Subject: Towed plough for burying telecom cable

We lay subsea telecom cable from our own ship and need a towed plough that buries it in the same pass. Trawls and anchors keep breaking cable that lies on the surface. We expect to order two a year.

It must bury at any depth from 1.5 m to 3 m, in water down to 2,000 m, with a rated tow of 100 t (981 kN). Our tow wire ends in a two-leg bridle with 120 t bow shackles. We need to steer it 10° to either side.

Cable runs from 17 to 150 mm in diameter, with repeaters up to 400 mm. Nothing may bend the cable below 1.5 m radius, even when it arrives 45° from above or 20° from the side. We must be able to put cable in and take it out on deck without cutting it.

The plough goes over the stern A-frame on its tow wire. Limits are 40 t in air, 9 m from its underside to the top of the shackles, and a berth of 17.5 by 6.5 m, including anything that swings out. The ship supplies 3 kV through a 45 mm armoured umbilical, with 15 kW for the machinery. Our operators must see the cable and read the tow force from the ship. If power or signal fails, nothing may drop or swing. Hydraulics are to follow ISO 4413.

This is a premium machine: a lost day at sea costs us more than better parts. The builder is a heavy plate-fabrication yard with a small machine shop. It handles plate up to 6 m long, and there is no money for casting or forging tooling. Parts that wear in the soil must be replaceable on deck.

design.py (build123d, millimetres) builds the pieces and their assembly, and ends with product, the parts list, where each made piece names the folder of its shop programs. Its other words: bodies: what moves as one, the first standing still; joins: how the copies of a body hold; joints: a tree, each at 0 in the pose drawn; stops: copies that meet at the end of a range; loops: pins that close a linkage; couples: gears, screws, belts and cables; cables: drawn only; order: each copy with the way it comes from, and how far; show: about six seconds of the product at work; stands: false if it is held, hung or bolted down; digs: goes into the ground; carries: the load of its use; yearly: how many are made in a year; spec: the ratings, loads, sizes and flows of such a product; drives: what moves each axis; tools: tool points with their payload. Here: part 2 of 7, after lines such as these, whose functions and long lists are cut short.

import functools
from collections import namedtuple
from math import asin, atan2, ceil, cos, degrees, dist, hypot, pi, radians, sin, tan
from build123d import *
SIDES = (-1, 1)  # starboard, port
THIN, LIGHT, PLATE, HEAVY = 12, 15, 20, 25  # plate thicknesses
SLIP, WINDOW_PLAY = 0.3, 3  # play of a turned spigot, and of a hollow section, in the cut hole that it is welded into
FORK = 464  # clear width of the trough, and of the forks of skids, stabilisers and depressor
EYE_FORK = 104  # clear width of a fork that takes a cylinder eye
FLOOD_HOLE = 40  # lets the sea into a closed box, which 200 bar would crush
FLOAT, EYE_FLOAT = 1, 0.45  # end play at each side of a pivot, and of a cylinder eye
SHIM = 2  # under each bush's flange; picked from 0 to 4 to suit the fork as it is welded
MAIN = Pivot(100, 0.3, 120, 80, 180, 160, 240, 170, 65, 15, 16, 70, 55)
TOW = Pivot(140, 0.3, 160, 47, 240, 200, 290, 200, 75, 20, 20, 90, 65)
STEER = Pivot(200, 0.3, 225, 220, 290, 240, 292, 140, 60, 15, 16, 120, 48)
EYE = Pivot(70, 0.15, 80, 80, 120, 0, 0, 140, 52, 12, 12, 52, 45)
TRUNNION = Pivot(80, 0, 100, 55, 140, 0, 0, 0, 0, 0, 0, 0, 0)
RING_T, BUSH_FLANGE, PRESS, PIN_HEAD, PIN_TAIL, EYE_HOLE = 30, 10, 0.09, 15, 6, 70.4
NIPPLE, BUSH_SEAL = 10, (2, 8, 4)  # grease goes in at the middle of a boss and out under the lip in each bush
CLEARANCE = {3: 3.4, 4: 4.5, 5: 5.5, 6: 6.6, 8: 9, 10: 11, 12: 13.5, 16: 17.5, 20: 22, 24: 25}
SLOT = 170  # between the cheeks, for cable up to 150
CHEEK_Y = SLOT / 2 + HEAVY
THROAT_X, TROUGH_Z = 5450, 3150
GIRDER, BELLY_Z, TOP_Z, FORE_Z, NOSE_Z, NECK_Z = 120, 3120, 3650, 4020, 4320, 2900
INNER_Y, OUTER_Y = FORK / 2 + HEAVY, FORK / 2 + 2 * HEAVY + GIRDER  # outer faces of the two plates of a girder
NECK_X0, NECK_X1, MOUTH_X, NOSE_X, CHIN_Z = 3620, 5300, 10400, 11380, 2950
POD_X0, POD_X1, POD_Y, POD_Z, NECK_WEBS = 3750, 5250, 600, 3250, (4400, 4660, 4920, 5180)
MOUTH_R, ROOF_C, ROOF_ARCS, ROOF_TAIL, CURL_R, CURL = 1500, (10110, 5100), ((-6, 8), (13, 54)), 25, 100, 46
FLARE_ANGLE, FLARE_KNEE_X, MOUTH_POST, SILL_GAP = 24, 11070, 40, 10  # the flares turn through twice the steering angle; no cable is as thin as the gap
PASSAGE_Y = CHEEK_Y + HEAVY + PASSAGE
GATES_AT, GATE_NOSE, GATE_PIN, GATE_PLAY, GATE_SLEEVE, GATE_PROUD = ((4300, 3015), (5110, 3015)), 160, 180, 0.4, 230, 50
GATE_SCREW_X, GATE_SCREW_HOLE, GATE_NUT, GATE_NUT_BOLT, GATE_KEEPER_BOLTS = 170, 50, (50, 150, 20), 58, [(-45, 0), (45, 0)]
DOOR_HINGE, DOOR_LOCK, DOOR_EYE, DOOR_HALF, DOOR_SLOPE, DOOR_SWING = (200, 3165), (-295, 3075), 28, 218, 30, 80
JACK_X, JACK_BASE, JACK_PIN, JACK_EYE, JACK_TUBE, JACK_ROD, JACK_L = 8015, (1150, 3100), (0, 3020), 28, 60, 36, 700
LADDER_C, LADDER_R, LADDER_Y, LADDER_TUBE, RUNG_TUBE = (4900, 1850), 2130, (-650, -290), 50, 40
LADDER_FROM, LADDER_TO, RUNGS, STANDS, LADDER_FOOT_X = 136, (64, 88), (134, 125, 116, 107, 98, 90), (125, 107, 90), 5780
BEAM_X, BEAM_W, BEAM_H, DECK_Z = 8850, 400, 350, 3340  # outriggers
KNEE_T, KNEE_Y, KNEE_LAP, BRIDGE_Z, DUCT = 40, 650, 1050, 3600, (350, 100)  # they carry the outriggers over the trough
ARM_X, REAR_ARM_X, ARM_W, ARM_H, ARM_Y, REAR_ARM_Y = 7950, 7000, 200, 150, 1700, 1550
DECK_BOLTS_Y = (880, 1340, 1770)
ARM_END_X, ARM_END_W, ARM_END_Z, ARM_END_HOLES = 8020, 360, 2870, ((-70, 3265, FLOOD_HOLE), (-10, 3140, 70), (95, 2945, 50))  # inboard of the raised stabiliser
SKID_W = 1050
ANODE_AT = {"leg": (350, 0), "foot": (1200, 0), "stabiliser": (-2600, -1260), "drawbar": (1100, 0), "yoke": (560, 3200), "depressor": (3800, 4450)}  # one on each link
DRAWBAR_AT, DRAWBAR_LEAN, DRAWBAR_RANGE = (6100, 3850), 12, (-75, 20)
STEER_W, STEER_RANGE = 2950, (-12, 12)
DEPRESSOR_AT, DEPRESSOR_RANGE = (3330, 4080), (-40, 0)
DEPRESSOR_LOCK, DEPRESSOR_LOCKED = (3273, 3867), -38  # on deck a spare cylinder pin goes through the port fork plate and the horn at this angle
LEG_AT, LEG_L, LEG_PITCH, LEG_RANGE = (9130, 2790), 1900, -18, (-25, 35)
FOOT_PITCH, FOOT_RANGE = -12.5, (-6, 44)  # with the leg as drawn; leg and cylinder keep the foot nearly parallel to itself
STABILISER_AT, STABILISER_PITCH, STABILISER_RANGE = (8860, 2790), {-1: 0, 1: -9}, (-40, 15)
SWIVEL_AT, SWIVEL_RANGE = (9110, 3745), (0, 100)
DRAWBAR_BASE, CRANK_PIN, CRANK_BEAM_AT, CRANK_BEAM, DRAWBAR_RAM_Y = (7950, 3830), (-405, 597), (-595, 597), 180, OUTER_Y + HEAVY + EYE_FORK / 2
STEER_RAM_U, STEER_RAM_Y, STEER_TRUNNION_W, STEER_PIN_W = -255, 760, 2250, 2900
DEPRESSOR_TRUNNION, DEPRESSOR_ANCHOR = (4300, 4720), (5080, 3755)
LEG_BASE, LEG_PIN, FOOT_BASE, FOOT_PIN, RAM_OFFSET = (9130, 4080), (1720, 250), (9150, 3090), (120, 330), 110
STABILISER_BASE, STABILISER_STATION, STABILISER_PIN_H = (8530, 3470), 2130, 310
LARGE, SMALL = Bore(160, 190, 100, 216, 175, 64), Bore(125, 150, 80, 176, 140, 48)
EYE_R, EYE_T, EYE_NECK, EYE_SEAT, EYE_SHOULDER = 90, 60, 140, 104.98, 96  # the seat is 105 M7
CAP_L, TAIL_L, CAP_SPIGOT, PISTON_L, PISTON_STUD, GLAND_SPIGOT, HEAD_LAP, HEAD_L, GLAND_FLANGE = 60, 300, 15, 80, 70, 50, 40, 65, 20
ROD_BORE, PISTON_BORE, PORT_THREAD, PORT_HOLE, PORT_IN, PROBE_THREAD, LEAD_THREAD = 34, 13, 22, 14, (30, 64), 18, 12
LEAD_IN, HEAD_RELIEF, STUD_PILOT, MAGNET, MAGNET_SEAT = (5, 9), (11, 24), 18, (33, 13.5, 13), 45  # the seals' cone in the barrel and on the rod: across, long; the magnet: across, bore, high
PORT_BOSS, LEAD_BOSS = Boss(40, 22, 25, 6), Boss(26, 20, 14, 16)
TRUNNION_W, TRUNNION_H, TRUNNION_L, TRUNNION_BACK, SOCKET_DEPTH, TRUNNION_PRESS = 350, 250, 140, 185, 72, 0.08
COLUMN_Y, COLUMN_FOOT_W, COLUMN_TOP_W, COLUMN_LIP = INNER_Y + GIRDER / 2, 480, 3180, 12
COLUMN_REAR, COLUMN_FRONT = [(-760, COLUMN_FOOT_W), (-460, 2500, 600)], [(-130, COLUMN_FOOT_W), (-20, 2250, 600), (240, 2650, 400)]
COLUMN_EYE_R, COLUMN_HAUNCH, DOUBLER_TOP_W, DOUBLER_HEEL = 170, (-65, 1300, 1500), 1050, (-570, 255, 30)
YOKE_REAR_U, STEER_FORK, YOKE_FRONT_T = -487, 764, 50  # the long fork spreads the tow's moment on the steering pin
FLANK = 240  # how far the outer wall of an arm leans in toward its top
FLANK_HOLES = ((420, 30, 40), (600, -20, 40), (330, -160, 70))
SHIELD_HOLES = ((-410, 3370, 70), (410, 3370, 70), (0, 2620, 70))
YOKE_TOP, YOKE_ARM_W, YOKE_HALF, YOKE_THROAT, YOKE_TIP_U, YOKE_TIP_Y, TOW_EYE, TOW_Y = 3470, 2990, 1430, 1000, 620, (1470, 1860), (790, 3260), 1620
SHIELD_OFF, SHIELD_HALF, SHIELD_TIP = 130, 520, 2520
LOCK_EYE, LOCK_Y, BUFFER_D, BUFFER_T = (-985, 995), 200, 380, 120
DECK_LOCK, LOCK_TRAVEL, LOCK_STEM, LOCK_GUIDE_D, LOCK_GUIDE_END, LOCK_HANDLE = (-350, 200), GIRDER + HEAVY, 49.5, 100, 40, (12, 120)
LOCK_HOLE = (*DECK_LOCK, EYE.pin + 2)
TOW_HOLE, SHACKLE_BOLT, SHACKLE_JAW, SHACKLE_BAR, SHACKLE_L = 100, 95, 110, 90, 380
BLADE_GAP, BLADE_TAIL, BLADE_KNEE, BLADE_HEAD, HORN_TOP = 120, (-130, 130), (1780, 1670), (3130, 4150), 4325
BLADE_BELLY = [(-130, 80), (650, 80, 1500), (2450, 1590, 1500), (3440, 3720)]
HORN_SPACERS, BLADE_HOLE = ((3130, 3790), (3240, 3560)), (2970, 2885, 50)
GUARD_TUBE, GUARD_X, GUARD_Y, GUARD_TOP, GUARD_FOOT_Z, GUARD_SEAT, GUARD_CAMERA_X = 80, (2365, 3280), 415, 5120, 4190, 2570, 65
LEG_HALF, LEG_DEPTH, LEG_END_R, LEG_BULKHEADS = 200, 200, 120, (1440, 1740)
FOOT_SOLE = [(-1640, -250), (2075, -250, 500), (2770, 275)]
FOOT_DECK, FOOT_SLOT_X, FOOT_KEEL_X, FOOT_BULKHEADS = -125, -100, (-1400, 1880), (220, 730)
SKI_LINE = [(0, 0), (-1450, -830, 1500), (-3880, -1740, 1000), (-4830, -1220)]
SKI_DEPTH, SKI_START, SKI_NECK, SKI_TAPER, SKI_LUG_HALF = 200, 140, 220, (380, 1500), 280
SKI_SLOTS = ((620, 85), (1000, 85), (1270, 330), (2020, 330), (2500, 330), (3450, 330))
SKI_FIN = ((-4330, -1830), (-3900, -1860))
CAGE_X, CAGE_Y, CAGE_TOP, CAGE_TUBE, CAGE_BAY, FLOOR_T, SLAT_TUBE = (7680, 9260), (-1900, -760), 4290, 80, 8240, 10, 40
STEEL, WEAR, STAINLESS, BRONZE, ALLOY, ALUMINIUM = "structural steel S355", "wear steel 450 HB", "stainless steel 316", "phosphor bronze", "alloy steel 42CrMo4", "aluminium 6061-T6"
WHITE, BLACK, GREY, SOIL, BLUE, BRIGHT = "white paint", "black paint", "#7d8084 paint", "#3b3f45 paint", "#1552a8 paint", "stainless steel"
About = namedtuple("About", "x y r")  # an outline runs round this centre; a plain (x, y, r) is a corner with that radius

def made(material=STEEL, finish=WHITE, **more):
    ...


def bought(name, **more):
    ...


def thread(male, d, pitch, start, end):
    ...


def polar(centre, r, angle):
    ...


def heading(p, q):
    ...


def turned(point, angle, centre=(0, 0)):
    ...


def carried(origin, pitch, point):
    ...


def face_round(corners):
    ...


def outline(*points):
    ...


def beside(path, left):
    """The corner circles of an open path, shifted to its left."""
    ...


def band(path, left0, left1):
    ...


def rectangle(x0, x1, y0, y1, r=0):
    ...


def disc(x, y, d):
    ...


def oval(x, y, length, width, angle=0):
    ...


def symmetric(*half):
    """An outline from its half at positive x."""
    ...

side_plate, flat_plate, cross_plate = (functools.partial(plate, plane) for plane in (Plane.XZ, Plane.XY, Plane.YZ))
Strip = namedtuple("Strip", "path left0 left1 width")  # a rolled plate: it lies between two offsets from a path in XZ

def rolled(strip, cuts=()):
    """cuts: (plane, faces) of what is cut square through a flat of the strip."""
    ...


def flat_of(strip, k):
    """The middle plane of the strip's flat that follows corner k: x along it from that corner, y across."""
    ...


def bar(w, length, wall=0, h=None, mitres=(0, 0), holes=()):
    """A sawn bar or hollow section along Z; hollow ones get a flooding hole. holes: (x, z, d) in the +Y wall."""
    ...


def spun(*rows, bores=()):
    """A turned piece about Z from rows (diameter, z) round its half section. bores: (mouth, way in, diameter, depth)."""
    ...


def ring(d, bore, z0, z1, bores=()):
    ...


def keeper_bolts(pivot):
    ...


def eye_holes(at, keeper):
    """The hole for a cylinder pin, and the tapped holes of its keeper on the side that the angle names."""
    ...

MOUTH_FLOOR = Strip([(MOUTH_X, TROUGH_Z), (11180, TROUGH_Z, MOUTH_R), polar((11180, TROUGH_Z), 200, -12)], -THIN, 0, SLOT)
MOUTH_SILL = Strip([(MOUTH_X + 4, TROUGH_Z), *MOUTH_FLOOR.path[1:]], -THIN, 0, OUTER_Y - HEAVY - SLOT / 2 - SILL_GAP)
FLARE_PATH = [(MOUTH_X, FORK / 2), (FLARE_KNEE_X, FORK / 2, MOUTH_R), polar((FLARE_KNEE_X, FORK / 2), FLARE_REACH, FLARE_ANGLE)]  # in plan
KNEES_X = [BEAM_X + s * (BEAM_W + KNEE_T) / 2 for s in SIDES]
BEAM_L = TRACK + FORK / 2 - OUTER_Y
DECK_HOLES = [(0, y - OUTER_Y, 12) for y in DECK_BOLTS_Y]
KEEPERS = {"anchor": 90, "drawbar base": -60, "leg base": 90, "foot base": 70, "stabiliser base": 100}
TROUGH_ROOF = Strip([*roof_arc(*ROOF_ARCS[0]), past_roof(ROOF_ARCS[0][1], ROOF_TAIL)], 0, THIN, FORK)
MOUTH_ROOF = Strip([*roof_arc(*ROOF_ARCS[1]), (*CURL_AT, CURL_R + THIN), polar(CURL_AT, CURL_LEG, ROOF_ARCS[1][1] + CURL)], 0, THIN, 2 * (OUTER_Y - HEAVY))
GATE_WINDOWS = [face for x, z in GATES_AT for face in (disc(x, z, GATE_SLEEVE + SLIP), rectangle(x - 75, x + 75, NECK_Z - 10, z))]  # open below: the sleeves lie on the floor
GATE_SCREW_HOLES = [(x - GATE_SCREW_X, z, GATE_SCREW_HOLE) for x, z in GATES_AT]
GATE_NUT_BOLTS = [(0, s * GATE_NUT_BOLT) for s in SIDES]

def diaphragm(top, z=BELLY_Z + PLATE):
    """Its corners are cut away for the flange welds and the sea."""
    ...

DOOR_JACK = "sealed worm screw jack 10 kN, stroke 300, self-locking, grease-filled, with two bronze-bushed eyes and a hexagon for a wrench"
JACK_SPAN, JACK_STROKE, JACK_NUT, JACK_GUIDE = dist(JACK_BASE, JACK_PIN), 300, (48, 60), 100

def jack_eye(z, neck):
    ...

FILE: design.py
@bought(DOOR_JACK, material=STAINLESS, finish=BRIGHT, grams=11000)
def make_door_jack():
    bore, front = JACK_NUT[0] + 0.2, JACK_L - JACK_GUIDE
    back = front - JACK_NUT[1] - JACK_STROKE
    with BuildPart() as part:
        add(spun((0, 60), (JACK_TUBE, 60), (JACK_TUBE, JACK_L), (JACK_ROD + 0.2, JACK_L), (JACK_ROD + 0.2, front), (bore, front), (bore, back), (0, back)))
        add(jack_eye(0, 60))
        with Locations((10, 0, 115)):
            Box(100, 80, 90)
        with BuildSketch(Plane((35, 0, 115), z_dir=(0, 1, 0))):
            RegularPolygon(19 / 2, 6, major_radius=False)
        extrude(amount=65)
    return part.part


@bought(DOOR_JACK, material=STAINLESS, finish=BRIGHT, grams=4000)
def make_door_jack_rod():
    front, neck = JACK_L - JACK_GUIDE - FLOAT, JACK_SPAN - 60
    with BuildPart() as part:
        add(spun((0, front - JACK_NUT[1]), (JACK_NUT[0], front - JACK_NUT[1]), (JACK_NUT[0], front), (JACK_ROD, front), (JACK_ROD, neck), (0, neck)))
        add(jack_eye(JACK_SPAN, neck))
    return part.part


@made()
def make_door_hinge_lug():
    return cross_plate(HEAVY, outline((FORK / 2, DOOR_HINGE[1] - DOOR_EYE - 10), (FORK / 2, DOOR_HINGE[1] + DOOR_EYE + 10), About(*DOOR_HINGE, DOOR_EYE)), holes=[(*DOOR_HINGE, 20)])


@made()
def make_door_lock_lug():
    return cross_plate(HEAVY, outline((DOOR_LOCK[0] - 55, BELLY_Z), About(*DOOR_LOCK, 35), (DOOR_LOCK[0] + 55, BELLY_Z)), holes=[(*DOOR_LOCK, 20)])


@made()
def make_trough_tie():
    return flat_plate(PLATE, rectangle(-150, 150, -FORK / 2, FORK / 2), holes=[(0, 0, 120)])


@made()
def make_bellmouth_floor():  # the door's tongue
    return rolled(MOUTH_FLOOR)


@made()
def make_bellmouth_sill():  # flush with the tongue, out to the side
    return rolled(MOUTH_SILL)


@made()
def make_bellmouth_roof():
    return rolled(MOUTH_ROOF)


@made()
def make_trough_roof():  # the front tine rises through the gap between the two roofs
    return rolled(TROUGH_ROOF)


def flare_back():
    """The three faces of the port flare's hollow side, between the sill and the roof."""
    shell = Pos(0, 0, (CHIN_Z + NOSE_Z) / 2) * flat_plate(NOSE_Z - CHIN_Z, band(FLARE_PATH, 0, THIN))
    beyond = side_plate(2 * OUTER_Y, disc(*ROOF_C, 2 * (MOUTH_R + SLIP)), outline(*MOUTH_FLOOR.path, (NOSE_X, CHIN_Z), (MOUTH_X, CHIN_Z)))
    return [(face - beyond).face() for face in shell.faces().sort_by(Axis.X) if face.normal_at().Y > 0.5]


@made()
def make_port_bellmouth_flare():  # rolled to the cable's radius
    back = flare_back()
    with BuildPart() as part:
        thicken(back, amount=-THIN)
    return part.part


@made()
def make_starboard_bellmouth_flare():
    port = make_port_bellmouth_flare()
    with BuildPart() as part:
        mirror(port, about=Plane.XZ)
    return part.part


@made()
def make_mouth_post():  # rounds the front edge of a flare and its side plate
    return spun((0, BELLY_Z - MOUTH_POST), (MOUTH_POST, BELLY_Z - MOUTH_POST), (MOUTH_POST, NOSE_Z), (0, NOSE_Z))


def neck_floor(y, *front):
    return flat_plate(PLATE, outline((NECK_X0, y), *front, (NECK_X1, POD_Y + 15, 40), (POD_X0 - 30, POD_Y + 15, 40), (NECK_X0, OUTER_Y + 15)))


@made()
def make_neck_floor():
    return neck_floor(CHEEK_Y, (NECK_WEBS[-1] + HEAVY, CHEEK_Y), (NECK_X1, FORK / 2 - 15))


@made()
def make_gate_floor():
    return neck_floor(PASSAGE_Y, (NECK_X1, PASSAGE_Y))


@made()
def make_neck_gusset():  # inside the port girder, in line with a neck web and clear of the seabed
    return diaphragm(POD_Z, NECK_Z)


@made()
def make_neck_web():  # carries the share into the girder
    return cross_plate(HEAVY, rectangle(CHEEK_Y, FORK / 2, NECK_Z, TROUGH_Z - PLATE), holes=[((CHEEK_Y + FORK / 2) / 2, NECK_Z + 60, FLOOD_HOLE)])


def neck_wall(windows=(), holes=()):
    return side_plate(LIGHT, rectangle(POD_X0, POD_X1, NECK_Z, POD_Z - LIGHT), windows=[oval(4720, 3130, 380, 80), *windows], holes=holes)


@made()
def make_neck_wall():
    return neck_wall()


@made()
def make_gate_wall():
    return neck_wall(GATE_WINDOWS, [*GATE_SCREW_HOLES, *[hole for at in GATE_SCREW_HOLES for hole in spread(at, GATE_NUT_BOLTS, 12)]])


@made()
def make_neck_end():
    return cross_plate(LIGHT, rectangle(OUTER_Y, POD_Y - LIGHT, NECK_Z, POD_Z - LIGHT))


@made()
def make_neck_shelf():
    return flat_plate(LIGHT, rectangle(POD_X0 - 15, POD_X1 + 15, OUTER_Y, POD_Y + 15))


def ladder_rail(k):
    with BuildPart() as part:
        with BuildSketch(Plane((LADDER_R, 0, 0), (1, 0, 0), (0, 0, 1))):
            RectangleRounded(LADDER_TUBE, LADDER_TUBE, 8)
            RectangleRounded(LADDER_TUBE - 8, LADDER_TUBE - 8, 4, mode=Mode.SUBTRACT)
        revolve(axis=Axis((0, 0, 0), (0, -1, 0)), revolution_arc=LADDER_FROM - LADDER_TO[k])
    return part.part


@made()
def make_outer_ladder_rail():
    return ladder_rail(0)


@made()
def make_inner_ladder_rail():
    return ladder_rail(1)


@made()
def make_ladder_rung():
    return bar(RUNG_TUBE, LADDER_Y[1] - LADDER_Y[0] - LADDER_TUBE, 4)


@made()
def make_ladder_stand():
    return side_plate(LIGHT, rectangle(1780, LADDER_R - RUNG_TUBE / 2, -30, 30))


@made()
def make_ladder_foot():
    y = LADDER_Y[0] + LADDER_TUBE / 2
    return cross_plate(LIGHT, outline((-OUTER_Y, 3420), (-OUTER_Y, 3520), (y + 60, 3520, 30), (y + 60, 3810), (y, 3810), (y, 3440, 60)))


@made()
def make_outrigger():
    return bar(BEAM_W, BEAM_L, PLATE, BEAM_H, holes=DECK_HOLES)


@made()
def make_deck_arm():
    return bar(ARM_W, ARM_Y - OUTER_Y, THIN, ARM_H, holes=DECK_HOLES[:2])


@made()
def make_deck_arm_end():  # its holes flood the arm and take a tag line
    half = ARM_END_W / 2
    return side_plate(LIGHT, symmetric((half - 20, ARM_END_Z, 50), (half, DECK_Z - 5)), holes=ARM_END_HOLES)


@made()
def make_deck_tab():  # on the starboard arm's end, for the cage's outer bolt
    return flat_plate(PLATE, rectangle(-ARM_W / 2, ARM_W / 2, -DECK_BOLTS_Y[2] - 30, -ARM_Y - LIGHT), holes=[(0, -DECK_BOLTS_Y[2], 12)])


@made()
def make_rear_deck_arm():
    return bar(ARM_W, REAR_ARM_Y - OUTER_Y, THIN, ARM_H, holes=DECK_HOLES[:2])


@made()
def make_drawbar_ram_lug():
    return side_plate(HEAVY, outline((ARM_X - ARM_W / 2, DECK_Z), (KNEES_X[0] - KNEE_T / 2, DECK_Z), (KNEES_X[0] - KNEE_T / 2, DECK_Z + 120), About(*DRAWBAR_BASE, 100)),
                      holes=eye_holes(DRAWBAR_BASE, KEEPERS["drawbar base"]))


def skid_bracket(*windows):
    body = outline(About(*STABILISER_AT, 150), About(*LEG_AT, 150), (9330, 2950, 100), (9330, 3750, 100), About(*LEG_BASE, 110), (8930, 3560, 100), About(*STABILISER_BASE, 105), (8590, 2980, 60))
    return side_plate(HEAVY, body, windows=windows, holes=[(*STABILISER_AT, MAIN.spigot + SLIP), (*LEG_AT, MAIN.spigot + SLIP), *eye_holes(LEG_BASE, KEEPERS["leg base"]),
                                                           *eye_holes(FOOT_BASE, KEEPERS["foot base"]), *eye_holes(STABILISER_BASE, KEEPERS["stabiliser base"])])


@made()
def make_outer_skid_bracket():
    return skid_bracket(disc(BEAM_X, DECK_Z - BEAM_H / 2, 60), disc(*SWIVEL_AT, MAIN.pin + SLIP))


@made()
def make_inner_skid_bracket():
    gap = WINDOW_PLAY / 2
    return skid_bracket(rectangle(BEAM_X - BEAM_W / 2 - gap, BEAM_X + BEAM_W / 2 + gap, DECK_Z - BEAM_H, DECK_Z + WINDOW_PLAY, 2 * PLATE))


@made()
def make_leg_base_lug():
    front = BEAM_X + BEAM_W / 2
    body = outline((8760, DECK_Z), (front, DECK_Z), (front, 3110), (9200, 3300), (9200, 3650), (9100, 3940), About(*LEG_BASE, 100), (8760, 3600))
    return side_plate(HEAVY, body, holes=[(*LEG_BASE, EYE_HOLE)])


@made()
def make_foot_base_lug():
    front = BEAM_X + BEAM_W / 2
    return side_plate(HEAVY, outline((front, DECK_Z - 40), (front, DECK_Z - BEAM_H + 20), About(*FOOT_BASE, 90)), holes=[(*FOOT_BASE, EYE_HOLE)])


@made()
def make_stabiliser_base_lug():
    rear = BEAM_X - BEAM_W / 2
    return side_plate(HEAVY, outline((rear, 3120), (rear, DECK_Z), (8740, DECK_Z), (8740, 3420), About(*STABILISER_BASE, 95), (8590, 3340)), holes=[(*STABILISER_BASE, EYE_HOLE)])


# ---------------------------------------------------------------- pivots
# The rings of a fork and the bosses of a link are bored in line after welding; lugs and sleeves, whose pins do not turn, are welded on a mandrel
BOSS_L, SHORT_BOSS_L, STEERING_BOSS_L = (fork - 2 * (SHIM + BUSH_FLANGE + FLOAT) for fork in (FORK, GIRDER, STEER_FORK))
LUG_Y, SLEEVE_MID = (EYE_FORK + HEAVY) / 2, (FORK - EYE_FORK) / 2 - HEAVY


def boss(pivot, length):
    """A welded tube, bored right through for its bushes; the room between two bushes holds the grease."""
    seat, z = pivot.bush, length / 2
    nipple = [((pivot.boss / 2, 0, 0), (-1, 0, 0), NIPPLE, pivot.boss / 2)] if z > pivot.bush_l else []
    return spun((seat + 2, -z), (pivot.boss, -z), (pivot.boss, z), (seat + 2, z), (seat, z - 1), (seat, 1 - z), bores=nipple)


def shim(pivot):
    return flat_plate(SHIM, disc(0, 0, pivot.spigot), holes=[(0, 0, pivot.bush + 0.6)])


def bush(pivot):
    d, flange, length = pivot.bush + PRESS, pivot.spigot, pivot.bush_l
    return spun((pivot.pin + 2, BUSH_FLANGE), (pivot.pin, BUSH_FLANGE - 1), *grooved(pivot.pin, BUSH_SEAL, False)[::-1], (pivot.pin, 1 - length), (pivot.pin + 2, -length),
                (d - 2, -length), (d, 2 - length), (d, 0), (flange, 0), (flange, BUSH_FLANGE))


def fork_ring(pivot, plate_t=HEAVY):
    """Welded through a fork plate; z = 0 is the keeper's seat."""
    end = -RING_T - plate_t
    return spun((pivot.pin + 2, 0), (pivot.pin, -1), (pivot.pin, end + 1), (pivot.pin + 2, end), (pivot.spigot, end), (pivot.spigot, -RING_T), (pivot.flange, -RING_T), (pivot.flange, -2), (pivot.flange - 4, 0),
                bores=[((x, y, 0), (0, 0, -1), pivot.bolt, RING_T) for x, y in keeper_bolts(pivot)])


def pin(pivot, grip):
    """z = 0 is the keeper's seat; the keeper lies in the slot at +X."""
    d, top = pivot.pin - pivot.play, pivot.keeper_t + PIN_HEAD
    with BuildPart() as part:
        add(spun((0, -grip), (d - 4, -grip), (d, 3 - grip), (d, top - 2), (d - 4, top), (0, top)))
        with Locations((pivot.pin / 2 - pivot.keeper_t, 0, -0.25)):
            Box(pivot.pin, 2 * pivot.pin, pivot.keeper_t + 0.5, align=(Align.MIN, Align.CENTER, Align.MIN), mode=Mode.SUBTRACT)
    return part.part


def keeper(pivot):
    edge = pivot.pin / 2 - pivot.keeper_t + 0.3
    return flat_plate(pivot.keeper_t, rectangle(edge, edge + pivot.keeper_w, -pivot.keeper_l / 2, pivot.keeper_l / 2, 10), holes=[(*at, CLEARANCE[pivot.bolt]) for at in keeper_bolts(pivot)])


def sleeve(length):
    return ring(EYE.boss, EYE_HOLE, 0, length)


@made()
def make_pivot_boss():
    return boss(MAIN, BOSS_L)


@made()
def make_steering_boss():
    return boss(STEER, STEERING_BOSS_L)


@made()
def make_drawbar_boss():
    return boss(TOW, SHORT_BOSS_L)


@made(BRONZE, "bronze")
def make_pivot_bush():
    return bush(MAIN)


@made(BRONZE, "bronze")
def make_steering_bush():
    return bush(STEER)


@made(BRONZE, "bronze")
def make_drawbar_bush():
    return bush(TOW)


@made(STAINLESS, BRIGHT)
def make_pivot_shim():
    return shim(MAIN)


@made(STAINLESS, BRIGHT)
def make_steering_shim():
    return shim(STEER)


@made(STAINLESS, BRIGHT)
def make_drawbar_shim():
    return shim(TOW)


SEAL = {"material": "rubber NBR", "finish": "#c8321e rubber"}


@bought("pin seal with outward lip, 100 x 108 x 6", **SEAL)
def make_pivot_seal():
    return lip_seal(MAIN.pin, BUSH_SEAL, False)


@bought("pin seal with outward lip, 140 x 148 x 6", **SEAL)
def make_drawbar_seal():
    return lip_seal(TOW.pin, BUSH_SEAL, False)


@bought("pin seal with outward lip, 200 x 208 x 6", **SEAL)
def make_steering_seal():
    return lip_seal(STEER.pin, BUSH_SEAL, False)


@made()
def make_pivot_ring():
    return fork_ring(MAIN)


@made()
def make_tow_ring():
    return fork_ring(TOW)


@made()
def make_steering_rear_ring():
    return fork_ring(STEER)


@made()
def make_steering_front_ring():
    return fork_ring(STEER, YOKE_FRONT_T)


@made(ALLOY, "chrome")
def make_pivot_pin():
    return pin(MAIN, FORK + 2 * (HEAVY + RING_T) + PIN_TAIL)


@made(ALLOY, "chrome")
def make_steering_pin():
    return pin(STEER, STEER_FORK + YOKE_FRONT_T + HEAVY + 2 * RING_T + PIN_TAIL)


@bought("subsea load pin 140 mm, 1600 kN, 4-20 mA, with grease ways and nipple", material=STAINLESS, finish=BRIGHT)
def make_tow_load_pin():
    with BuildPart() as part:
        add(pin(TOW, GIRDER + 2 * (HEAVY + RING_T)))
        add(Pos(-40, 0, TOW.keeper_t + PIN_HEAD) * make_grease_nipple())
    return part.part


@bought("subsea load pin 70 mm, 450 kN, 4-20 mA", material=STAINLESS, finish=BRIGHT)
def make_depressor_load_pin():
    return pin(EYE, FORK + 2 * HEAVY + PIN_TAIL)


@made(ALLOY, "chrome")
def make_long_ram_pin():
    return pin(EYE, FORK + 2 * HEAVY + PIN_TAIL)


@made(ALLOY, "chrome")
def make_short_ram_pin():
    return pin(EYE, EYE_FORK + 2 * HEAVY - 1)


@made(ALLOY, "chrome")
def make_gate_pin():  # z = 0 is the gate wall's face; its shoulder stops on the doubler
    d, nose, shoulder, end = GATE_PIN - GATE_PLAY, GATE_NOSE - GATE_PLAY, CHEEK_Y + HEAVY - POD_Y, SLOT / 2 + 1 - POD_Y
    return spun((0, end), (nose - 6, end), (nose, end + 5), (nose, shoulder), (d - 2, shoulder), (d, shoulder + 1), (d, GATE_PROUD - 2), (d - 4, GATE_PROUD), (0, GATE_PROUD),
                bores=[((x, y, GATE_PROUD), (0, 0, -1), 16, 35) for x, y in GATE_KEEPER_BOLTS])


@made(STAINLESS, BRIGHT)
def make_pivot_keeper():
    return keeper(MAIN)


@made(STAINLESS, BRIGHT)
def make_tow_keeper():
    return keeper(TOW)


@made(STAINLESS, BRIGHT)
def make_steering_keeper():
    return keeper(STEER)


@made(STAINLESS, BRIGHT)
def make_ram_keeper():
    return keeper(EYE)


@made(STAINLESS, BRIGHT)
def make_gate_keeper():  # bolted on the pin; the jack screw turns in it between its head and two jammed nuts, and draws or drives the pin
    body = outline(About(0, 0, GATE_PIN / 2 - 10), About(GATE_SCREW_X, -10, 30), About(GATE_SCREW_X, 10, 30))
    return flat_plate(LIGHT, body, holes=[(GATE_SCREW_X, 0, CLEARANCE[24]), *spread((0, 0), GATE_KEEPER_BOLTS, CLEARANCE[16])])


@made(BRONZE, "bronze")
def make_gate_nut():
    w, length, t = GATE_NUT
    return flat_plate(t, rectangle(-w / 2, w / 2, -length / 2, length / 2), holes=[(0, 0, 24), *spread((0, 0), GATE_NUT_BOLTS, CLEARANCE[12])])


@made()
def make_gate_sleeve():  # it carries the drawn pin over its whole length
    return ring(GATE_SLEEVE, GATE_PIN, 0, POD_Y - PASSAGE_Y)


@made()
def make_short_sleeve():
    return sleeve(SLEEVE_MID - RAM_OFFSET)


@made()
def make_middle_sleeve():
    return sleeve(SLEEVE_MID)


@made()
def make_long_sleeve():
    return sleeve(SLEEVE_MID + RAM_OFFSET)


# ---------------------------------------------------------------- skid legs and feet
WEB_Y = LEG_HALF - HEAVY / 2
SOLE_Z = FOOT_SOLE[0][1]
SKID_SOLE = Strip(FOOT_SOLE, 0, LIGHT, SKID_W)
RIM_Y = SKID_W / 2 - THIN - 5  # inner face of a rim
KEEPERS |= {"leg pin": -90, "foot pin": -30, "stabiliser pin": -90}


@made()
def make_leg_web():
    half = LEG_DEPTH / 2 - LIGHT
    return side_plate(HEAVY, rectangle(0, LEG_L, -half, half), *[disc(x, 0, 2 * LEG_END_R) for x in (0, LEG_L)], holes=[*[(x, 0, MAIN.boss + SLIP) for x in (0, LEG_L)], (*ANODE_AT["leg"], 16)])


@made()
def make_leg_flange():
    return flat_plate(LIGHT, rectangle(LEG_END_R, LEG_L - LEG_END_R, -LEG_HALF - 10, LEG_HALF + 10), windows=[oval(x, 0, 260, 90) for x in (450, 850, 1250)])


@made()
def make_leg_bulkhead():  # under the lugs
    y, z = LEG_HALF - HEAVY, LEG_DEPTH / 2 - LIGHT
    return cross_plate(HEAVY, rectangle(-y, y, -z, z), holes=[(0, 0, FLOOD_HOLE)])


@made()
def make_leg_lug():
    return side_plate(HEAVY, outline((LEG_PIN[0] - 300, LEG_DEPTH / 2), (LEG_L - LEG_END_R - 10, LEG_DEPTH / 2), About(*LEG_PIN, 95)), holes=eye_holes(LEG_PIN, KEEPERS["leg pin"]))


@made()
def make_skid_sole():
    tail = FOOT_SOLE[0][0]
    return rolled(SKID_SOLE, [(flat_of(SKID_SOLE, 0), [rectangle(-50, FOOT_SLOT_X - tail, 10 - FORK / 2, FORK / 2 - 10, 40), rectangle(-50, FOOT_KEEL_X[0] - tail - 20, -INNER_Y - 20, INNER_Y + 20, 20)])])


@made()
def make_skid_keel():
    floor = SOLE_Z + LIGHT
    body = outline((FOOT_KEEL_X[0], floor), (FOOT_KEEL_X[1], floor), (FOOT_KEEL_X[1], FOOT_DECK + 15), (600, FOOT_DECK + 15, 300), About(0, 0, 150), (-500, FOOT_DECK + 15, 300), (FOOT_KEEL_X[0], FOOT_DECK + 15))
    return side_plate(HEAVY, body, holes=[(0, 0, MAIN.spigot + SLIP)])


@made()
def make_skid_rim():
    under = beside(FOOT_SOLE, LIGHT)
    tip = polar(under[-1], 25, heading(FOOT_SOLE[1], FOOT_SOLE[2]) + 90)
    return side_plate(THIN, face_round([*under, (*tip, 0), (2050, FOOT_DECK + 15, 0), (-1250, FOOT_DECK + 15, 0), (under[0][0], SOLE_Z + 60, 0)]))


@made()
def make_skid_side_deck():
    return flat_plate(FLOOR_T, rectangle(-1250, 2180, INNER_Y, RIM_Y), holes=[(x, (INNER_Y + RIM_Y) / 2, 60) for x in (-1000, 1700)])


@made()
def make_skid_deck():
    return flat_plate(LIGHT, rectangle(FOOT_BULKHEADS[0] - PLATE, 2180, -FORK / 2, FORK / 2), holes=[(1700, 0, 60), (*ANODE_AT["foot"], 16)])


@made()
def make_skid_bulkhead():
    return cross_plate(HEAVY, rectangle(-FORK / 2, FORK / 2, SOLE_Z + LIGHT, FOOT_DECK - LIGHT), holes=[(0, (SOLE_Z + FOOT_DECK) / 2, FLOOD_HOLE)])


@made()
def make_skid_lug():
    return side_plate(HEAVY, outline((FOOT_BULKHEADS[0], FOOT_DECK), (FOOT_BULKHEADS[1] + PLATE, FOOT_DECK), About(*FOOT_PIN, 95), (FOOT_BULKHEADS[0], 110, 100)), holes=eye_holes(FOOT_PIN, KEEPERS["foot pin"]))


# ---------------------------------------------------------------- stabilisers
SKI_WAY = heading(*SKI_LINE[:2])
SKI_PATH = [polar((0, 0), SKI_START, SKI_WAY), *SKI_LINE[1:]]  # it runs aft, so its left is down
SKI_SOLE, SKI_DECK = Strip(SKI_PATH, SKI_DEPTH / 2 - THIN, SKI_DEPTH / 2, SKID_W), Strip(SKI_PATH, -SKI_DEPTH / 2, 8 - SKI_DEPTH / 2, SKID_W)
SKI_ROOM = (SKI_DECK.left1, SKI_SOLE.left0)
SKI_KNEE = dist(SKI_LINE[0], SKI_LINE[1][:2])
SKI_SHIN = heading(*SKI_LINE[1:3])
SKI_LUG_AT = polar(SKI_LINE[1], STABILISER_STATION - SKI_KNEE, SKI_SHIN)
STABILISER_PIN = polar(SKI_LUG_AT, STABILISER_PIN_H, SKI_SHIN - 90)
TAPER_ENDS = ((SKI_TAPER[0], SKI_NECK - 11), (SKI_TAPER[1] - 5, SKID_W / 2 - 12))


def ski_taper():
    start, end = (s - SKI_START for s in SKI_TAPER)
    return [outline((-10, s * SKI_NECK), (start, s * SKI_NECK), (end, s * SKID_W / 2), (end, s * SKID_W), (-10, s * SKID_W)) for s in SIDES]


@made()
def make_stabiliser_sole():
    return rolled(SKI_SOLE, [(flat_of(SKI_SOLE, 0), ski_taper())])


@made()
def make_stabiliser_deck():
    thigh = [oval(s - SKI_START, side * y, 300, 100) for s, y in SKI_SLOTS if s < SKI_KNEE for side in SIDES]
    shin = [oval(s - SKI_KNEE, side * y, 300, 100) for s, y in SKI_SLOTS if s > SKI_KNEE for side in SIDES]
    return rolled(SKI_DECK, [(flat_of(SKI_DECK, 0), ski_taper() + thigh), (flat_of(SKI_DECK, 1), shin)])


def ski_short(by):
    return polar(SKI_LINE[-1], -by, heading(*SKI_LINE[-2:]))


@made()
def make_stabiliser_web():
    return side_plate(PLATE, band([*SKI_LINE[:-1], ski_short(THIN + 10)], *SKI_ROOM), disc(0, 0, 2 * LEG_END_R), holes=[(0, 0, MAIN.boss + SLIP)])


@made()
def make_stabiliser_rim():
    return side_plate(THIN, band([polar((0, 0), SKI_TAPER[1], SKI_WAY), *SKI_LINE[1:]], *SKI_ROOM), holes=[(*ANODE_AT["stabiliser"], 16)])


@made()
def make_stabiliser_cheek():
    return side_plate(THIN, rectangle(0, round(dist(*TAPER_ENDS)), -SKI_ROOM[1], -SKI_ROOM[0]))


@made()
def make_stabiliser_tail():
    return cross_plate(THIN, rectangle(-RIM_Y, RIM_Y, -SKI_ROOM[1], -SKI_ROOM[0]), windows=[rectangle(y - 110, y + 110, -55, 55, 25) for y in (-360, 360)])


@made()
def make_stabiliser_fin():  # under the shoe
    shoe = SKI_LINE[2]
    root = beside([polar(shoe, -480, SKI_SHIN), shoe, polar(shoe, 620, heading(*SKI_LINE[2:]))], SKI_DEPTH / 2)
    return side_plate(PLATE, face_round([*root, *[(x, z, 0) for x, z in SKI_FIN]]))


@made()
def make_stabiliser_bulkhead():  # under the lugs
    y = WEB_Y - PLATE / 2
    return cross_plate(PLATE, rectangle(-y, y, -SKI_ROOM[1], -SKI_ROOM[0]), holes=[(0, 0, FLOOD_HOLE)])


@made()
def make_stabiliser_lug():
    return side_plate(HEAVY, outline((-SKI_LUG_HALF, SKI_DEPTH / 2), (SKI_LUG_HALF, SKI_DEPTH / 2), About(0, STABILISER_PIN_H, 95)), holes=eye_holes((0, STABILISER_PIN_H), KEEPERS["stabiliser pin"]))


# ---------------------------------------------------------------- depressor and its guard
BELLY_STRIP = Strip(BLADE_BELLY, 0, THIN, BLADE_GAP)
BACK_WAY, BACK_L = heading(BLADE_KNEE, BLADE_HEAD), round(dist(BLADE_KNEE, BLADE_HEAD))
TAIL_WAY = heading(BLADE_TAIL, BLADE_KNEE)
HORN_Y = TRUNNION_W / 2 + 2 + TRUNNION.bush_l / 2
GUARD_RAIL_Z, GUARD_BAR_L = GUARD_TOP - GUARD_TUBE / 2, 2 * GUARD_Y - GUARD_TUBE
GUARD_ROOT = polar(polar(BLADE_KNEE, GUARD_SEAT, BACK_WAY), THIN + GUARD_TUBE, BACK_WAY + 90)
GUARD_STRUT_L = (GUARD_ROOT[0] - GUARD_X[0] - GUARD_TUBE / 2) / sin(radians(BACK_WAY))
GUARD_BRACE = ((GUARD_X[0] + 170, GUARD_TOP - GUARD_TUBE), (GUARD_X[1] - GUARD_TUBE / 2, HORN_TOP + 150))


@made()
def make_depressor_blade():
    return side_plate(LIGHT, outline(*BLADE_BELLY, About(*DEPRESSOR_AT, 150), BLADE_HEAD, BLADE_KNEE, BLADE_TAIL), holes=[(*DEPRESSOR_AT, MAIN.boss + SLIP), BLADE_HOLE, *[(*at, 100 + SLIP) for at in HORN_SPACERS]])


@made(STAINLESS, BRIGHT)
def make_depressor_liner():
    return rolled(BELLY_STRIP)


@made()
def make_depressor_tail_strip():
    return flat_plate(THIN, rectangle(30, round(dist(BLADE_TAIL, BLADE_KNEE)) - 20, -BLADE_GAP / 2, BLADE_GAP / 2), holes=[(x, 0, 50) for x in (700, 2050)])

@made(finish="#f0d9a0 paint")
def make_depressor_back():
    half = BLADE_GAP / 2 + LIGHT + 5
    return flat_plate(THIN, outline((10, -half), (2100, -148), (BACK_L, -148), (BACK_L, 148), (2100, 148), (10, half)), windows=[oval(1250, 0, 420, 60), oval(1820, 0, 160, 80)])


@made()
def make_depressor_lifting_eye():
    return side_plate(HEAVY, outline((-150, 0), (150, 0), About(0, 90, 75)), holes=[(0, 90, 60)])


@made()
def make_depressor_horn():
    body = outline(About(*HORN_SPACERS[1], 90), (3620, 4020, 150), About(*DEPRESSOR_TRUNNION, 110), (4000, 4780, 100), (3420, HORN_TOP), (3170, HORN_TOP), About(*HORN_SPACERS[0], 90))
    return side_plate(HEAVY, body, holes=[(*DEPRESSOR_AT, MAIN.boss + SLIP), (*DEPRESSOR_TRUNNION, TRUNNION.boss + SLIP), (*ANODE_AT["depressor"], 16), (*turned(DEPRESSOR_LOCK, -DEPRESSOR_LOCKED, DEPRESSOR_AT), EYE.pin + 2)])


@made()
def make_horn_spacer():
    return ring(100, 70, 0, 2 * HORN_Y - HEAVY)


@made(finish=BLACK)
def make_guard_cross_tube():
    return bar(GUARD_TUBE, 2 * GUARD_Y + GUARD_TUBE, 4)


@made(finish=BLACK)
def make_guard_rail():
    return bar(GUARD_TUBE, GUARD_X[1] - GUARD_X[0] + GUARD_TUBE, 4)


@made(finish=BLACK)
def make_guard_bar():
    return bar(GUARD_TUBE, GUARD_BAR_L, 4)


@made(finish=BLACK)
def make_guard_slat():
    return bar(SLAT_TUBE, GUARD_X[1] - GUARD_X[0] - GUARD_TUBE, 3)


@made(finish=BLACK)
def make_guard_rung():
    return bar(SLAT_TUBE, GUARD_BAR_L, 3)


@made(finish=BLACK)
def make_guard_front_post():
    return bar(GUARD_TUBE, GUARD_TOP - HORN_TOP - 2 * GUARD_TUBE, 4)


@made(finish=BLACK)
def make_guard_rear_post():
    return bar(GUARD_TUBE, GUARD_TOP - GUARD_TUBE - GUARD_FOOT_Z, 4)


@made(finish=BLACK)
def make_guard_strut():
    return bar(GUARD_TUBE, GUARD_STRUT_L, 4, mitres=(0, 90 - BACK_WAY))


@made(finish=BLACK)
def make_guard_brace():
    slope = -heading(*GUARD_BRACE)
    return bar(GUARD_TUBE, dist(*GUARD_BRACE), 4, mitres=(slope - 90, slope))


@made(finish=BLACK)
def make_guard_camera_plate():
    return flat_plate(THIN, rectangle(-GUARD_TUBE / 2, 200, -260, 260, 20), holes=[(GUARD_CAMERA_X, y, 12) for y in (-130, 130)])


# ---------------------------------------------------------------- drawbar and steering yoke
COLUMN_W = 2 * COLUMN_Y - HEAVY
HEAD_U = COLUMN_REAR[-1][0], COLUMN_FRONT[-1][0]
COLUMN_BACK = Strip([*COLUMN_REAR, (HEAD_U[0], COLUMN_TOP_W - PLATE)], -HEAVY, 0, COLUMN_W)
COLUMN_FACE = Strip([*COLUMN_FRONT, (HEAD_U[1], COLUMN_TOP_W - PLATE)], 0, HEAVY, COLUMN_W)
CRANK_HALF, CRANK_WALL = DRAWBAR_RAM_Y + EYE_FORK / 2 + HEAVY + 10, 16
STEER_U, YOKE_FRONT_U = YOKE_REAR_U + STEER_FORK / 2, YOKE_REAR_U + STEER_FORK + YOKE_FRONT_T  # the middle of the fork, and the crossbar's front
ARM_OUTER = ((YOKE_REAR_U, YOKE_HALF), (YOKE_TIP_U, YOKE_TIP_Y[1]))
ARM_INNER = ((YOKE_FRONT_U, YOKE_THROAT + 105), (YOKE_TIP_U, YOKE_TIP_Y[0]))
ARM_ROOM = (YOKE_ARM_W + PLATE, YOKE_TOP - PLATE)
FLANK_LEAN = degrees(atan2(FLANK * cos(radians(heading(*ARM_OUTER))), ARM_ROOM[1] - ARM_ROOM[0]))
KEEPERS |= {"crank": -70, "steering pin": 90}


def crank_window():
    """The beam lies on its sill."""
    (u, w), half = CRANK_BEAM_AT, CRANK_BEAM / 2
    return rectangle(u - half - WINDOW_PLAY / 2, u + half + WINDOW_PLAY / 2, w - half, w + half + WINDOW_PLAY, 2 * CRANK_WALL)


@made()
def make_column_side():
    front = [(u + COLUMN_LIP, w, r) for u, w, r in COLUMN_FRONT[1:]]
    body = outline(About(0, 0, COLUMN_EYE_R), COLUMN_HAUNCH, *front, (HEAD_U[1] + COLUMN_LIP, COLUMN_TOP_W), (HEAD_U[0] - COLUMN_LIP, COLUMN_TOP_W), (HEAD_U[0] - COLUMN_LIP, *COLUMN_REAR[1][1:]), (COLUMN_REAR[0][0] - 25, COLUMN_FOOT_W - 70, 60))
    return side_plate(HEAVY, body, holes=[(0, 0, TOW.boss + SLIP), LOCK_HOLE], windows=[crank_window()])


@made()
def make_outer_column_doubler():  # the foot is three plates thick, welded round and through plug holes
    return side_plate(HEAVY, outline(About(0, 0, COLUMN_EYE_R - COLUMN_LIP), (-32, DOUBLER_TOP_W, 40), (-250, DOUBLER_TOP_W, 100), DOUBLER_HEEL), holes=[(0, 0, TOW.boss + SLIP), LOCK_HOLE])


@made()
def make_inner_column_doubler():
    under = COLUMN_FOOT_W - PLATE - 4
    return side_plate(HEAVY, outline(About(0, 0, COLUMN_EYE_R - COLUMN_LIP), (12, 800, 30), (-95, 800, 30), (-120, under), (DOUBLER_HEEL[0], under), DOUBLER_HEEL), holes=[(0, 0, TOW.boss + SLIP), LOCK_HOLE])


@made()
def make_column_back():
    return rolled(COLUMN_BACK, [(flat_of(COLUMN_BACK, 1), [disc(STEER_W - COLUMN_REAR[-1][1], 0, STEER.boss + SLIP)]), (flat_of(COLUMN_BACK, 0), [oval(1650, 0, 400, 160)])])


@made()
def make_column_face():
    return rolled(COLUMN_FACE, [(flat_of(COLUMN_FACE, 2), [disc(STEER_W - COLUMN_FRONT[-1][1], 0, STEER.boss + SLIP)]), (flat_of(COLUMN_FACE, 0), [disc(*ANODE_AT["drawbar"], 16)])])


@made()
def make_column_rib():  # backs the face at a knee
    return flat_plate(HEAVY, rectangle(0, 250, -COLUMN_W / 2, COLUMN_W / 2))


@made()
def make_column_cap():
    return flat_plate(PLATE, rectangle(*HEAD_U, -COLUMN_W / 2, COLUMN_W / 2), holes=[(STEER_U, 0, 100)])


@made()
def make_column_foot():
    return flat_plate(PLATE, rectangle(COLUMN_REAR[0][0], COLUMN_FRONT[0][0], -COLUMN_W / 2, COLUMN_W / 2), holes=[(CRANK_PIN[0], 0, 200)])


@made()
def make_crank_beam():
    return bar(CRANK_BEAM, 2 * CRANK_HALF, CRANK_WALL)


@made()
def make_crank_plate():
    (u, w), half = CRANK_BEAM_AT, CRANK_BEAM / 2 - 30
    body = outline(About(u - half, w + half, 75), About(u - half, w - half, 75), About(u + half, w - half, 75), About(*CRANK_PIN, 105), About(u + half, w + half, 75))
    return side_plate(HEAVY, body, holes=eye_holes(CRANK_PIN, KEEPERS["crank"]), windows=[crank_window()])


@made()
def make_steering_bracket():
    root, at = COLUMN_Y + HEAVY / 2, (STEER_RAM_Y, STEER_TRUNNION_W)
    return cross_plate(HEAVY, outline((root, STEER_TRUNNION_W - 450), About(*at, 115), (root, STEER_TRUNNION_W + 230)), holes=[(*at, TRUNNION.boss + SLIP), (470, STEER_TRUNNION_W - 60, 110)])


LOCK_GUIDE_L = LOCK_TRAVEL + LOCK_GUIDE_END  # z = 0 of guide and bolt is the girder's outer face
LOCK_CLAMP_Z, LOCK_HANDLE_Z = LOCK_TRAVEL + LOCK_GUIDE_END / 2, LOCK_GUIDE_L + LOCK_TRAVEL + LOCK_HANDLE[0] / 2


@made()
def make_lock_guide():  # welded on a mandrel through both plates
    d, bore = LOCK_GUIDE_D, ceil(LOCK_STEM)
    return spun((EYE_HOLE + 2, 0), (d, 0), (d, LOCK_GUIDE_L), (bore, LOCK_GUIDE_L), (bore, LOCK_TRAVEL), (EYE_HOLE, LOCK_TRAVEL), (EYE_HOLE, 1), bores=[((d / 2, 0, LOCK_CLAMP_Z), (-1, 0, 0), 16, d / 2)])


@made(ALLOY, "chrome")
def make_lock_bolt():  # drawn back, its shoulder stops in the guide; shot, its handle stops on it
    d, end = EYE.pin - EYE.play, LOCK_HANDLE_Z + 24
    return spun((0, -HEAVY), (d - 6, -HEAVY), (d, 5 - HEAVY), (d, LOCK_TRAVEL - 1), (d - 2, LOCK_TRAVEL), (LOCK_STEM, LOCK_TRAVEL), (LOCK_STEM, end - 2), (LOCK_STEM - 4, end), (0, end),
                bores=[((LOCK_STEM / 2, 0, LOCK_HANDLE_Z), (-1, 0, 0), LOCK_HANDLE[0], LOCK_STEM)])


@made()
def make_lock_lug():  # it carries the buffer
    way = heading(*COLUMN_BACK.path[:2])
    return side_plate(2 * HEAVY, outline(polar(COLUMN_BACK.path[0], 30, way), polar(COLUMN_BACK.path[0], 480, way), About(*LOCK_EYE, 150)), holes=[(*LOCK_EYE, 100)])


@bought("polyurethane fender roller 380 x 120 on its stub axle", material="TPU", finish="#1552a8 plastic", grams=19000, threads=[thread(False, 24, 3, (0, 0, -49), (0, 0, 0))])
def make_drawbar_buffer():
    r = 30
    return spun((24, -49), (99, -49), (99, 0), (BUFFER_D - 2 * r, 0), (BUFFER_D, r), (BUFFER_D, BUFFER_T - r), (BUFFER_D - 2 * r, BUFFER_T), (0, BUFFER_T), (0, 0), (24, 0))


@made(STAINLESS, BRIGHT)
def make_buffer_washer():
    return flat_plate(THIN, disc(0, 0, 170), holes=[(0, 0, CLEARANCE[24])])


@made()
def make_yoke_rear():
    body = symmetric((0, STEER_W - 330, 200), (STEER_RAM_Y + 130, STEER_PIN_W - 150, 150), (YOKE_HALF + 40, YOKE_ARM_W - 15, 60), (YOKE_HALF - FLANK + 15, YOKE_TOP + 15, 80))
    holes = ((STEER_RAM_Y, STEER_PIN_W, 50), (1100, 3180, 110), (850, 3330, 100), (1230, 3100, 70))  # the first takes a drift for the rod's pin
    return cross_plate(HEAVY, body, holes=[(0, STEER_W, STEER.spigot + SLIP), *[(s * y, w, d) for s in SIDES for y, w, d in holes]])


@made()
def make_yoke_front():
    notch = YOKE_THROAT - 3  # a root gap beside the arm's floor
    body = symmetric((0, STEER_W - 330, 200), (notch, STEER_W - 80), (notch, ARM_ROOM[0]), (YOKE_TIP_Y[0] + 10, ARM_ROOM[0]), (YOKE_TIP_Y[0] - 70, ARM_ROOM[1]))
    return cross_plate(YOKE_FRONT_T, body, holes=[(0, STEER_W, STEER.spigot + SLIP), (*ANODE_AT["yoke"], 16)])


@made()
def make_yoke_top():
    half = [*[(u, y - FLANK) for u, y in ARM_OUTER], *ARM_INNER[::-1]]
    return flat_plate(PLATE, outline(*half, *[(u, -y) for u, y in reversed(half)]), windows=[oval(STEER_U, 0, 800, 240, 90)], holes=[(STEER_U + 60, s * 700, 130) for s in SIDES])


@made()
def make_arm_floor():
    return flat_plate(PLATE, outline((YOKE_REAR_U, YOKE_THROAT), (YOKE_FRONT_U, YOKE_THROAT), *ARM_INNER, *ARM_OUTER[::-1]), holes=[(0, 1250, 150), (480, 1530, FLOOD_HOLE)])


@made()
def make_arm_root():
    return side_plate(PLATE, rectangle(YOKE_REAR_U, YOKE_REAR_U + STEER_FORK, *ARM_ROOM))


@made()
def make_steering_lug():
    at = STEER_RAM_Y, STEER_PIN_W
    return cross_plate(HEAVY, outline(About(*at, 105), (YOKE_THROAT, YOKE_ARM_W - 20), (YOKE_THROAT, ARM_ROOM[1]), (STEER_RAM_Y - 160, ARM_ROOM[1])), holes=eye_holes(at, KEEPERS["steering pin"]))


@made()
def make_arm_outer_wall():  # both walls of an arm meet their end plates at a slant, which is the weld's groove
    lean, slant, length = radians(FLANK_LEAN), tan(radians(heading(*ARM_OUTER))), dist(*ARM_OUTER)
    half = (ARM_ROOM[1] - ARM_ROOM[0] - LIGHT * sin(lean)) / cos(lean) / 2
    shift, root = half * sin(lean) * slant, LIGHT / 2 * cos(lean) * slant
    return side_plate(LIGHT, outline((root + shift, -half), (length - root + shift, -half), (length - root - shift, half), (root - shift, half)), holes=FLANK_HOLES)


@made()
def make_arm_inner_wall():
    slant = tan(radians(heading(*ARM_INNER)))
    return side_plate(LIGHT, rectangle(1.5 * LIGHT * slant, dist(*ARM_INNER) + LIGHT / 2 * slant, *ARM_ROOM))


@made()
def make_arm_tip():
    return cross_plate(2 * PLATE, outline((YOKE_TIP_Y[0] - 10, YOKE_ARM_W - 10, 30), (YOKE_TIP_Y[1] + 25, YOKE_ARM_W - 10, 30), (YOKE_TIP_Y[1] - FLANK + 10, YOKE_TOP + 10, 30), (YOKE_TIP_Y[0] - 10, YOKE_TOP + 10, 30)))


@made()
def make_tow_lug():
    root = YOKE_TIP_U + 2 * PLATE
    return side_plate(2 * HEAVY, outline((root, YOKE_ARM_W + 40), About(*TOW_EYE, 125), (root, YOKE_TOP - 40)), holes=[(*TOW_EYE, TOW_HOLE)])


@made()
def make_tow_lug_cheek():
    return side_plate(HEAVY, disc(0, 0, 220), holes=[(0, 0, TOW_HOLE)])


@made()
def make_yoke_shield():
    body = symmetric((0, SHIELD_TIP - 80, 100), (SHIELD_HALF, 3030, 150), (SHIELD_HALF, YOKE_TOP, 70))
    return cross_plate(LIGHT, body, windows=[oval(s * 190, 3120, 170, 110, 90) for s in SIDES], holes=[(0, 3320, 110), *SHIELD_HOLES, *[(s * 260, 2870, 50) for s in SIDES]])


@made()
def make_shield_rib():
    return side_plate(LIGHT, rectangle(-SHIELD_OFF, 0, 3050, YOKE_TOP - 60))


SHACKLE = "bow shackle with screw pin, 120 t"
SHACKLE_EYE = SHACKLE_JAW / 2 + SHACKLE_BAR


@bought(SHACKLE, material=ALLOY, finish="#d8dadc paint", threads=[thread(False, SHACKLE_BOLT, 6, (0, -SHACKLE_EYE, 0), (0, -SHACKLE_JAW / 2, 0))])
def make_shackle_bow():
    r = (SHACKLE_JAW + SHACKLE_BAR) / 2
    with BuildPart() as part:
        with BuildLine(Plane.YZ) as line:
            Line((-r, 0), (-r, SHACKLE_L))
            TangentArc((-r, SHACKLE_L), (r, SHACKLE_L), tangent=(0, 1))
            Line((r, SHACKLE_L), (r, 0))
        with BuildSketch(Plane((0, -r, 0))):
            Circle(SHACKLE_BAR / 2 - 2)
        sweep(path=line.wire())
        with Locations(*[Plane((0, s * r, 0), z_dir=(0, 1, 0)) for s in SIDES]):
            Cylinder(SHACKLE_BOLT, SHACKLE_BAR)
        with Locations(Plane.XZ):
            Hole(SHACKLE_BOLT / 2)
    return part.part


@bought("screw pin 95 x 290 for a 120 t shackle, with mousing wire", material=ALLOY, finish=GREY, threads=[thread(True, SHACKLE_BOLT, 6, (0, 0, -2 * SHACKLE_EYE), (0, 0, SHACKLE_BAR - 2 * SHACKLE_EYE))])
def make_shackle_pin():
    end, run = -2 * SHACKLE_EYE, SHACKLE_BAR - 2 * SHACKLE_EYE
    return spun((0, end), (SHACKLE_BOLT, end), (SHACKLE_BOLT, run), (SHACKLE_BOLT - 0.5, run), (SHACKLE_BOLT - 0.5, 0), (130, 0), (130, 25), (100, 40), (0, 40))


# ---------------------------------------------------------------- cylinders: Z runs from the base pin to the rod pin, the ports face +X
Ram = namedtuple("Ram", "size trunnion span drawn ends stroke seconds tube_l tube_z rod_l")
FOOT_AT = polar(LEG_AT, LEG_L, LEG_PITCH)


def sized(size, span, swing, speed, trunnion=False):
    """A cylinder whose stroke gives an axis its swing at this many degrees a second. span: the pin distance at an angle."""
    lengths = [span(0), *map(span, swing)]
    stroke = 5 * ceil((max(lengths) - min(lengths) + 1) / 5)
    tube_l = CAP_SPIGOT + PISTON_L + stroke + GLAND_SPIGOT
    tube_z = TRUNNION_BACK - tube_l if trunnion else EYE_NECK + CAP_L
    closed = int(min(lengths))
    return Ram(size, trunnion, span, lengths[0], (min(lengths), max(lengths)), stroke, (swing[1] - swing[0]) / speed, tube_l, tube_z, closed - EYE_NECK - PISTON_L - CAP_SPIGOT - tube_z)


def foot_pin(leg=0, foot=0):
    return carried(polar(LEG_AT, LEG_L, LEG_PITCH + leg), FOOT_PITCH + leg + foot, FOOT_PIN)


DRAWBAR_RAM = sized(LARGE, lambda a: dist(DRAWBAR_BASE, carried(DRAWBAR_AT, DRAWBAR_LEAN + a, CRANK_PIN)), DRAWBAR_RANGE, 2)
STEERING_RAM = sized(LARGE, lambda a: dist((STEER_RAM_Y, STEER_TRUNNION_W), turned((STEER_RAM_Y, STEER_PIN_W), a, (0, STEER_W))), STEER_RANGE, 1, trunnion=True)
DEPRESSOR_RAM = sized(LARGE, lambda a: dist(DEPRESSOR_ANCHOR, turned(DEPRESSOR_TRUNNION, a, DEPRESSOR_AT)), DEPRESSOR_RANGE, 3, trunnion=True)
LEG_RAM = sized(LARGE, lambda a: dist(LEG_BASE, carried(LEG_AT, LEG_PITCH + a, LEG_PIN)), LEG_RANGE, 1)
FOOT_RAM = sized(SMALL, lambda a: dist(FOOT_BASE, foot_pin(foot=a)), FOOT_RANGE, 2)
STABILISER_RAM = sized(LARGE, lambda a: dist(STABILISER_BASE, carried(STABILISER_AT, a, STABILISER_PIN)), STABILISER_RANGE, 2)
STUD_PITCH, HEAD_PITCH, PORT_PITCH, PROBE_HEAD, LEAD_Z, PORT_L, VALVE_FLATS = 3, 3, 1.5, 12, -32, 62, 32
PISTON_SEAL, ROD_SEAL, SCRAPER, GLAND_RING, STUD_RING = (28, 52, 10), (12, 26, 7), (72, 81, 6), (-31, -24, 4), (PISTON_L + 8, PISTON_L + 13, 2.7)  # grooves: from z, to z, depth
SPIGOT_PLAY = 0.1  # behind the O-rings, which are of 90 Shore
BACKUP_T = 1.5  # the gland's groove is this much wider, for a back-up ring on the sea's side of the O-ring
CREST_PLAY = 0.4  # the gland's thread is turned to the low limit of class 6g, so that its spigot centres it
SCRAPER_GAP, MAGNET_SCREWS = 3, [(s * 12, 0) for s in SIDES]


def port_places(ram):
    return PORT_IN[0], ram.tube_l - PORT_IN[1]


def drill_point(d):
    """The cone that a twist drill leaves, pointing along Z."""
    with BuildPart() as part:
        Cone(d / 2, 1, (d / 2 - 1) / tan(radians(59)), align=(Align.CENTER, Align.CENTER, Align.MIN))
    return part.part


def barrel(ram):
    """The cone in its mouth leads the piston's seal and the gland's rings in; its edges are polished, ISO 3601-2"""
    d, bore, end, seat = ram.size.barrel, ram.size.bore, ram.tube_l, PORT_BOSS.spigot + 0.5
    with BuildPart() as part:
        add(spun((bore, 0), (d, 0), (d, end), (bore + LEAD_IN[0], end), (bore, end - LEAD_IN[1]),
                 bores=[((d / 2, 0, z), (-1, 0, 0), *hole) for z in port_places(ram) for hole in ((PORT_BOSS.hole, seat), (PORT_HOLE, d / 4))]))
        for z in port_places(ram):
            add(Plane((d / 2 - seat, 0, z), z_dir=(-1, 0, 0)) * drill_point(PORT_BOSS.hole), mode=Mode.SUBTRACT)
    return part.part


def rod_socket(size):
    """From the mouth inward: the seat of the piston's O-ring, the thread, and the core hole under it with its drill's point."""
    stud, core, end, slope = size.stud, size.stud - STUD_PITCH, PISTON_STUD + 5, 2 * tan(radians(59))
    return [(stud + 7, 0), (stud + 2, 2.5), (stud + 2, STUD_PILOT + 1), (stud, STUD_PILOT + 1 + 2 / slope), (stud, end), (core, end), (core, end + 6), (ROD_BORE, end + 6 + (core - ROD_BORE) / slope)]


def rod(ram):
    """In one piece from the piston to the eye."""
    d = ram.size.rod
    return spun((d - LEAD_IN[0], 0), (d, LEAD_IN[1]), (d, ram.rod_l), (ROD_BORE, ram.rod_l), *rod_socket(ram.size)[::-1])


def cap(size, length):
    """z = 0 is the barrel's end. The probe screws into the spigot; its lead leaves through the cross hole."""
    d = size.bore - 0.5
    return spun((0, -length), (size.barrel - 8, -length), (size.barrel, 4 - length), (size.barrel, 0), (d, 0), (d, CAP_SPIGOT - 1), (d - 2, CAP_SPIGOT), (0, CAP_SPIGOT),
                bores=[((0, 0, CAP_SPIGOT), (0, 0, -1), PROBE_THREAD, 22), ((0, 0, CAP_SPIGOT), (0, 0, -1), PROBE_THREAD - PORT_PITCH, CAP_SPIGOT - LEAD_Z + 8),
                       ((size.barrel / 2, 0, LEAD_Z), (-1, 0, 0), LEAD_BOSS.hole, size.barrel / 2)])


def head(size):
    """The seals pass clear through it. After welding, its thread is bored and cut from the barrel's own bore."""
    lap, relief = size.barrel + SLIP, size.thread + 1
    return spun((lap, -HEAD_LAP), (size.head, -HEAD_LAP), (size.head, HEAD_L - 2), (size.head - 4, HEAD_L), (size.thread, HEAD_L), (size.thread, HEAD_RELIEF[1]), (relief, HEAD_RELIEF[1]), (relief, 0), (lap, 0))


def grooved(d, groove, inward):
    z0, z1, depth = groove
    floor = d - 2 * depth if inward else d + 2 * depth
    return [(d, z0), (floor, z0), (floor, z1), (d, z1)]
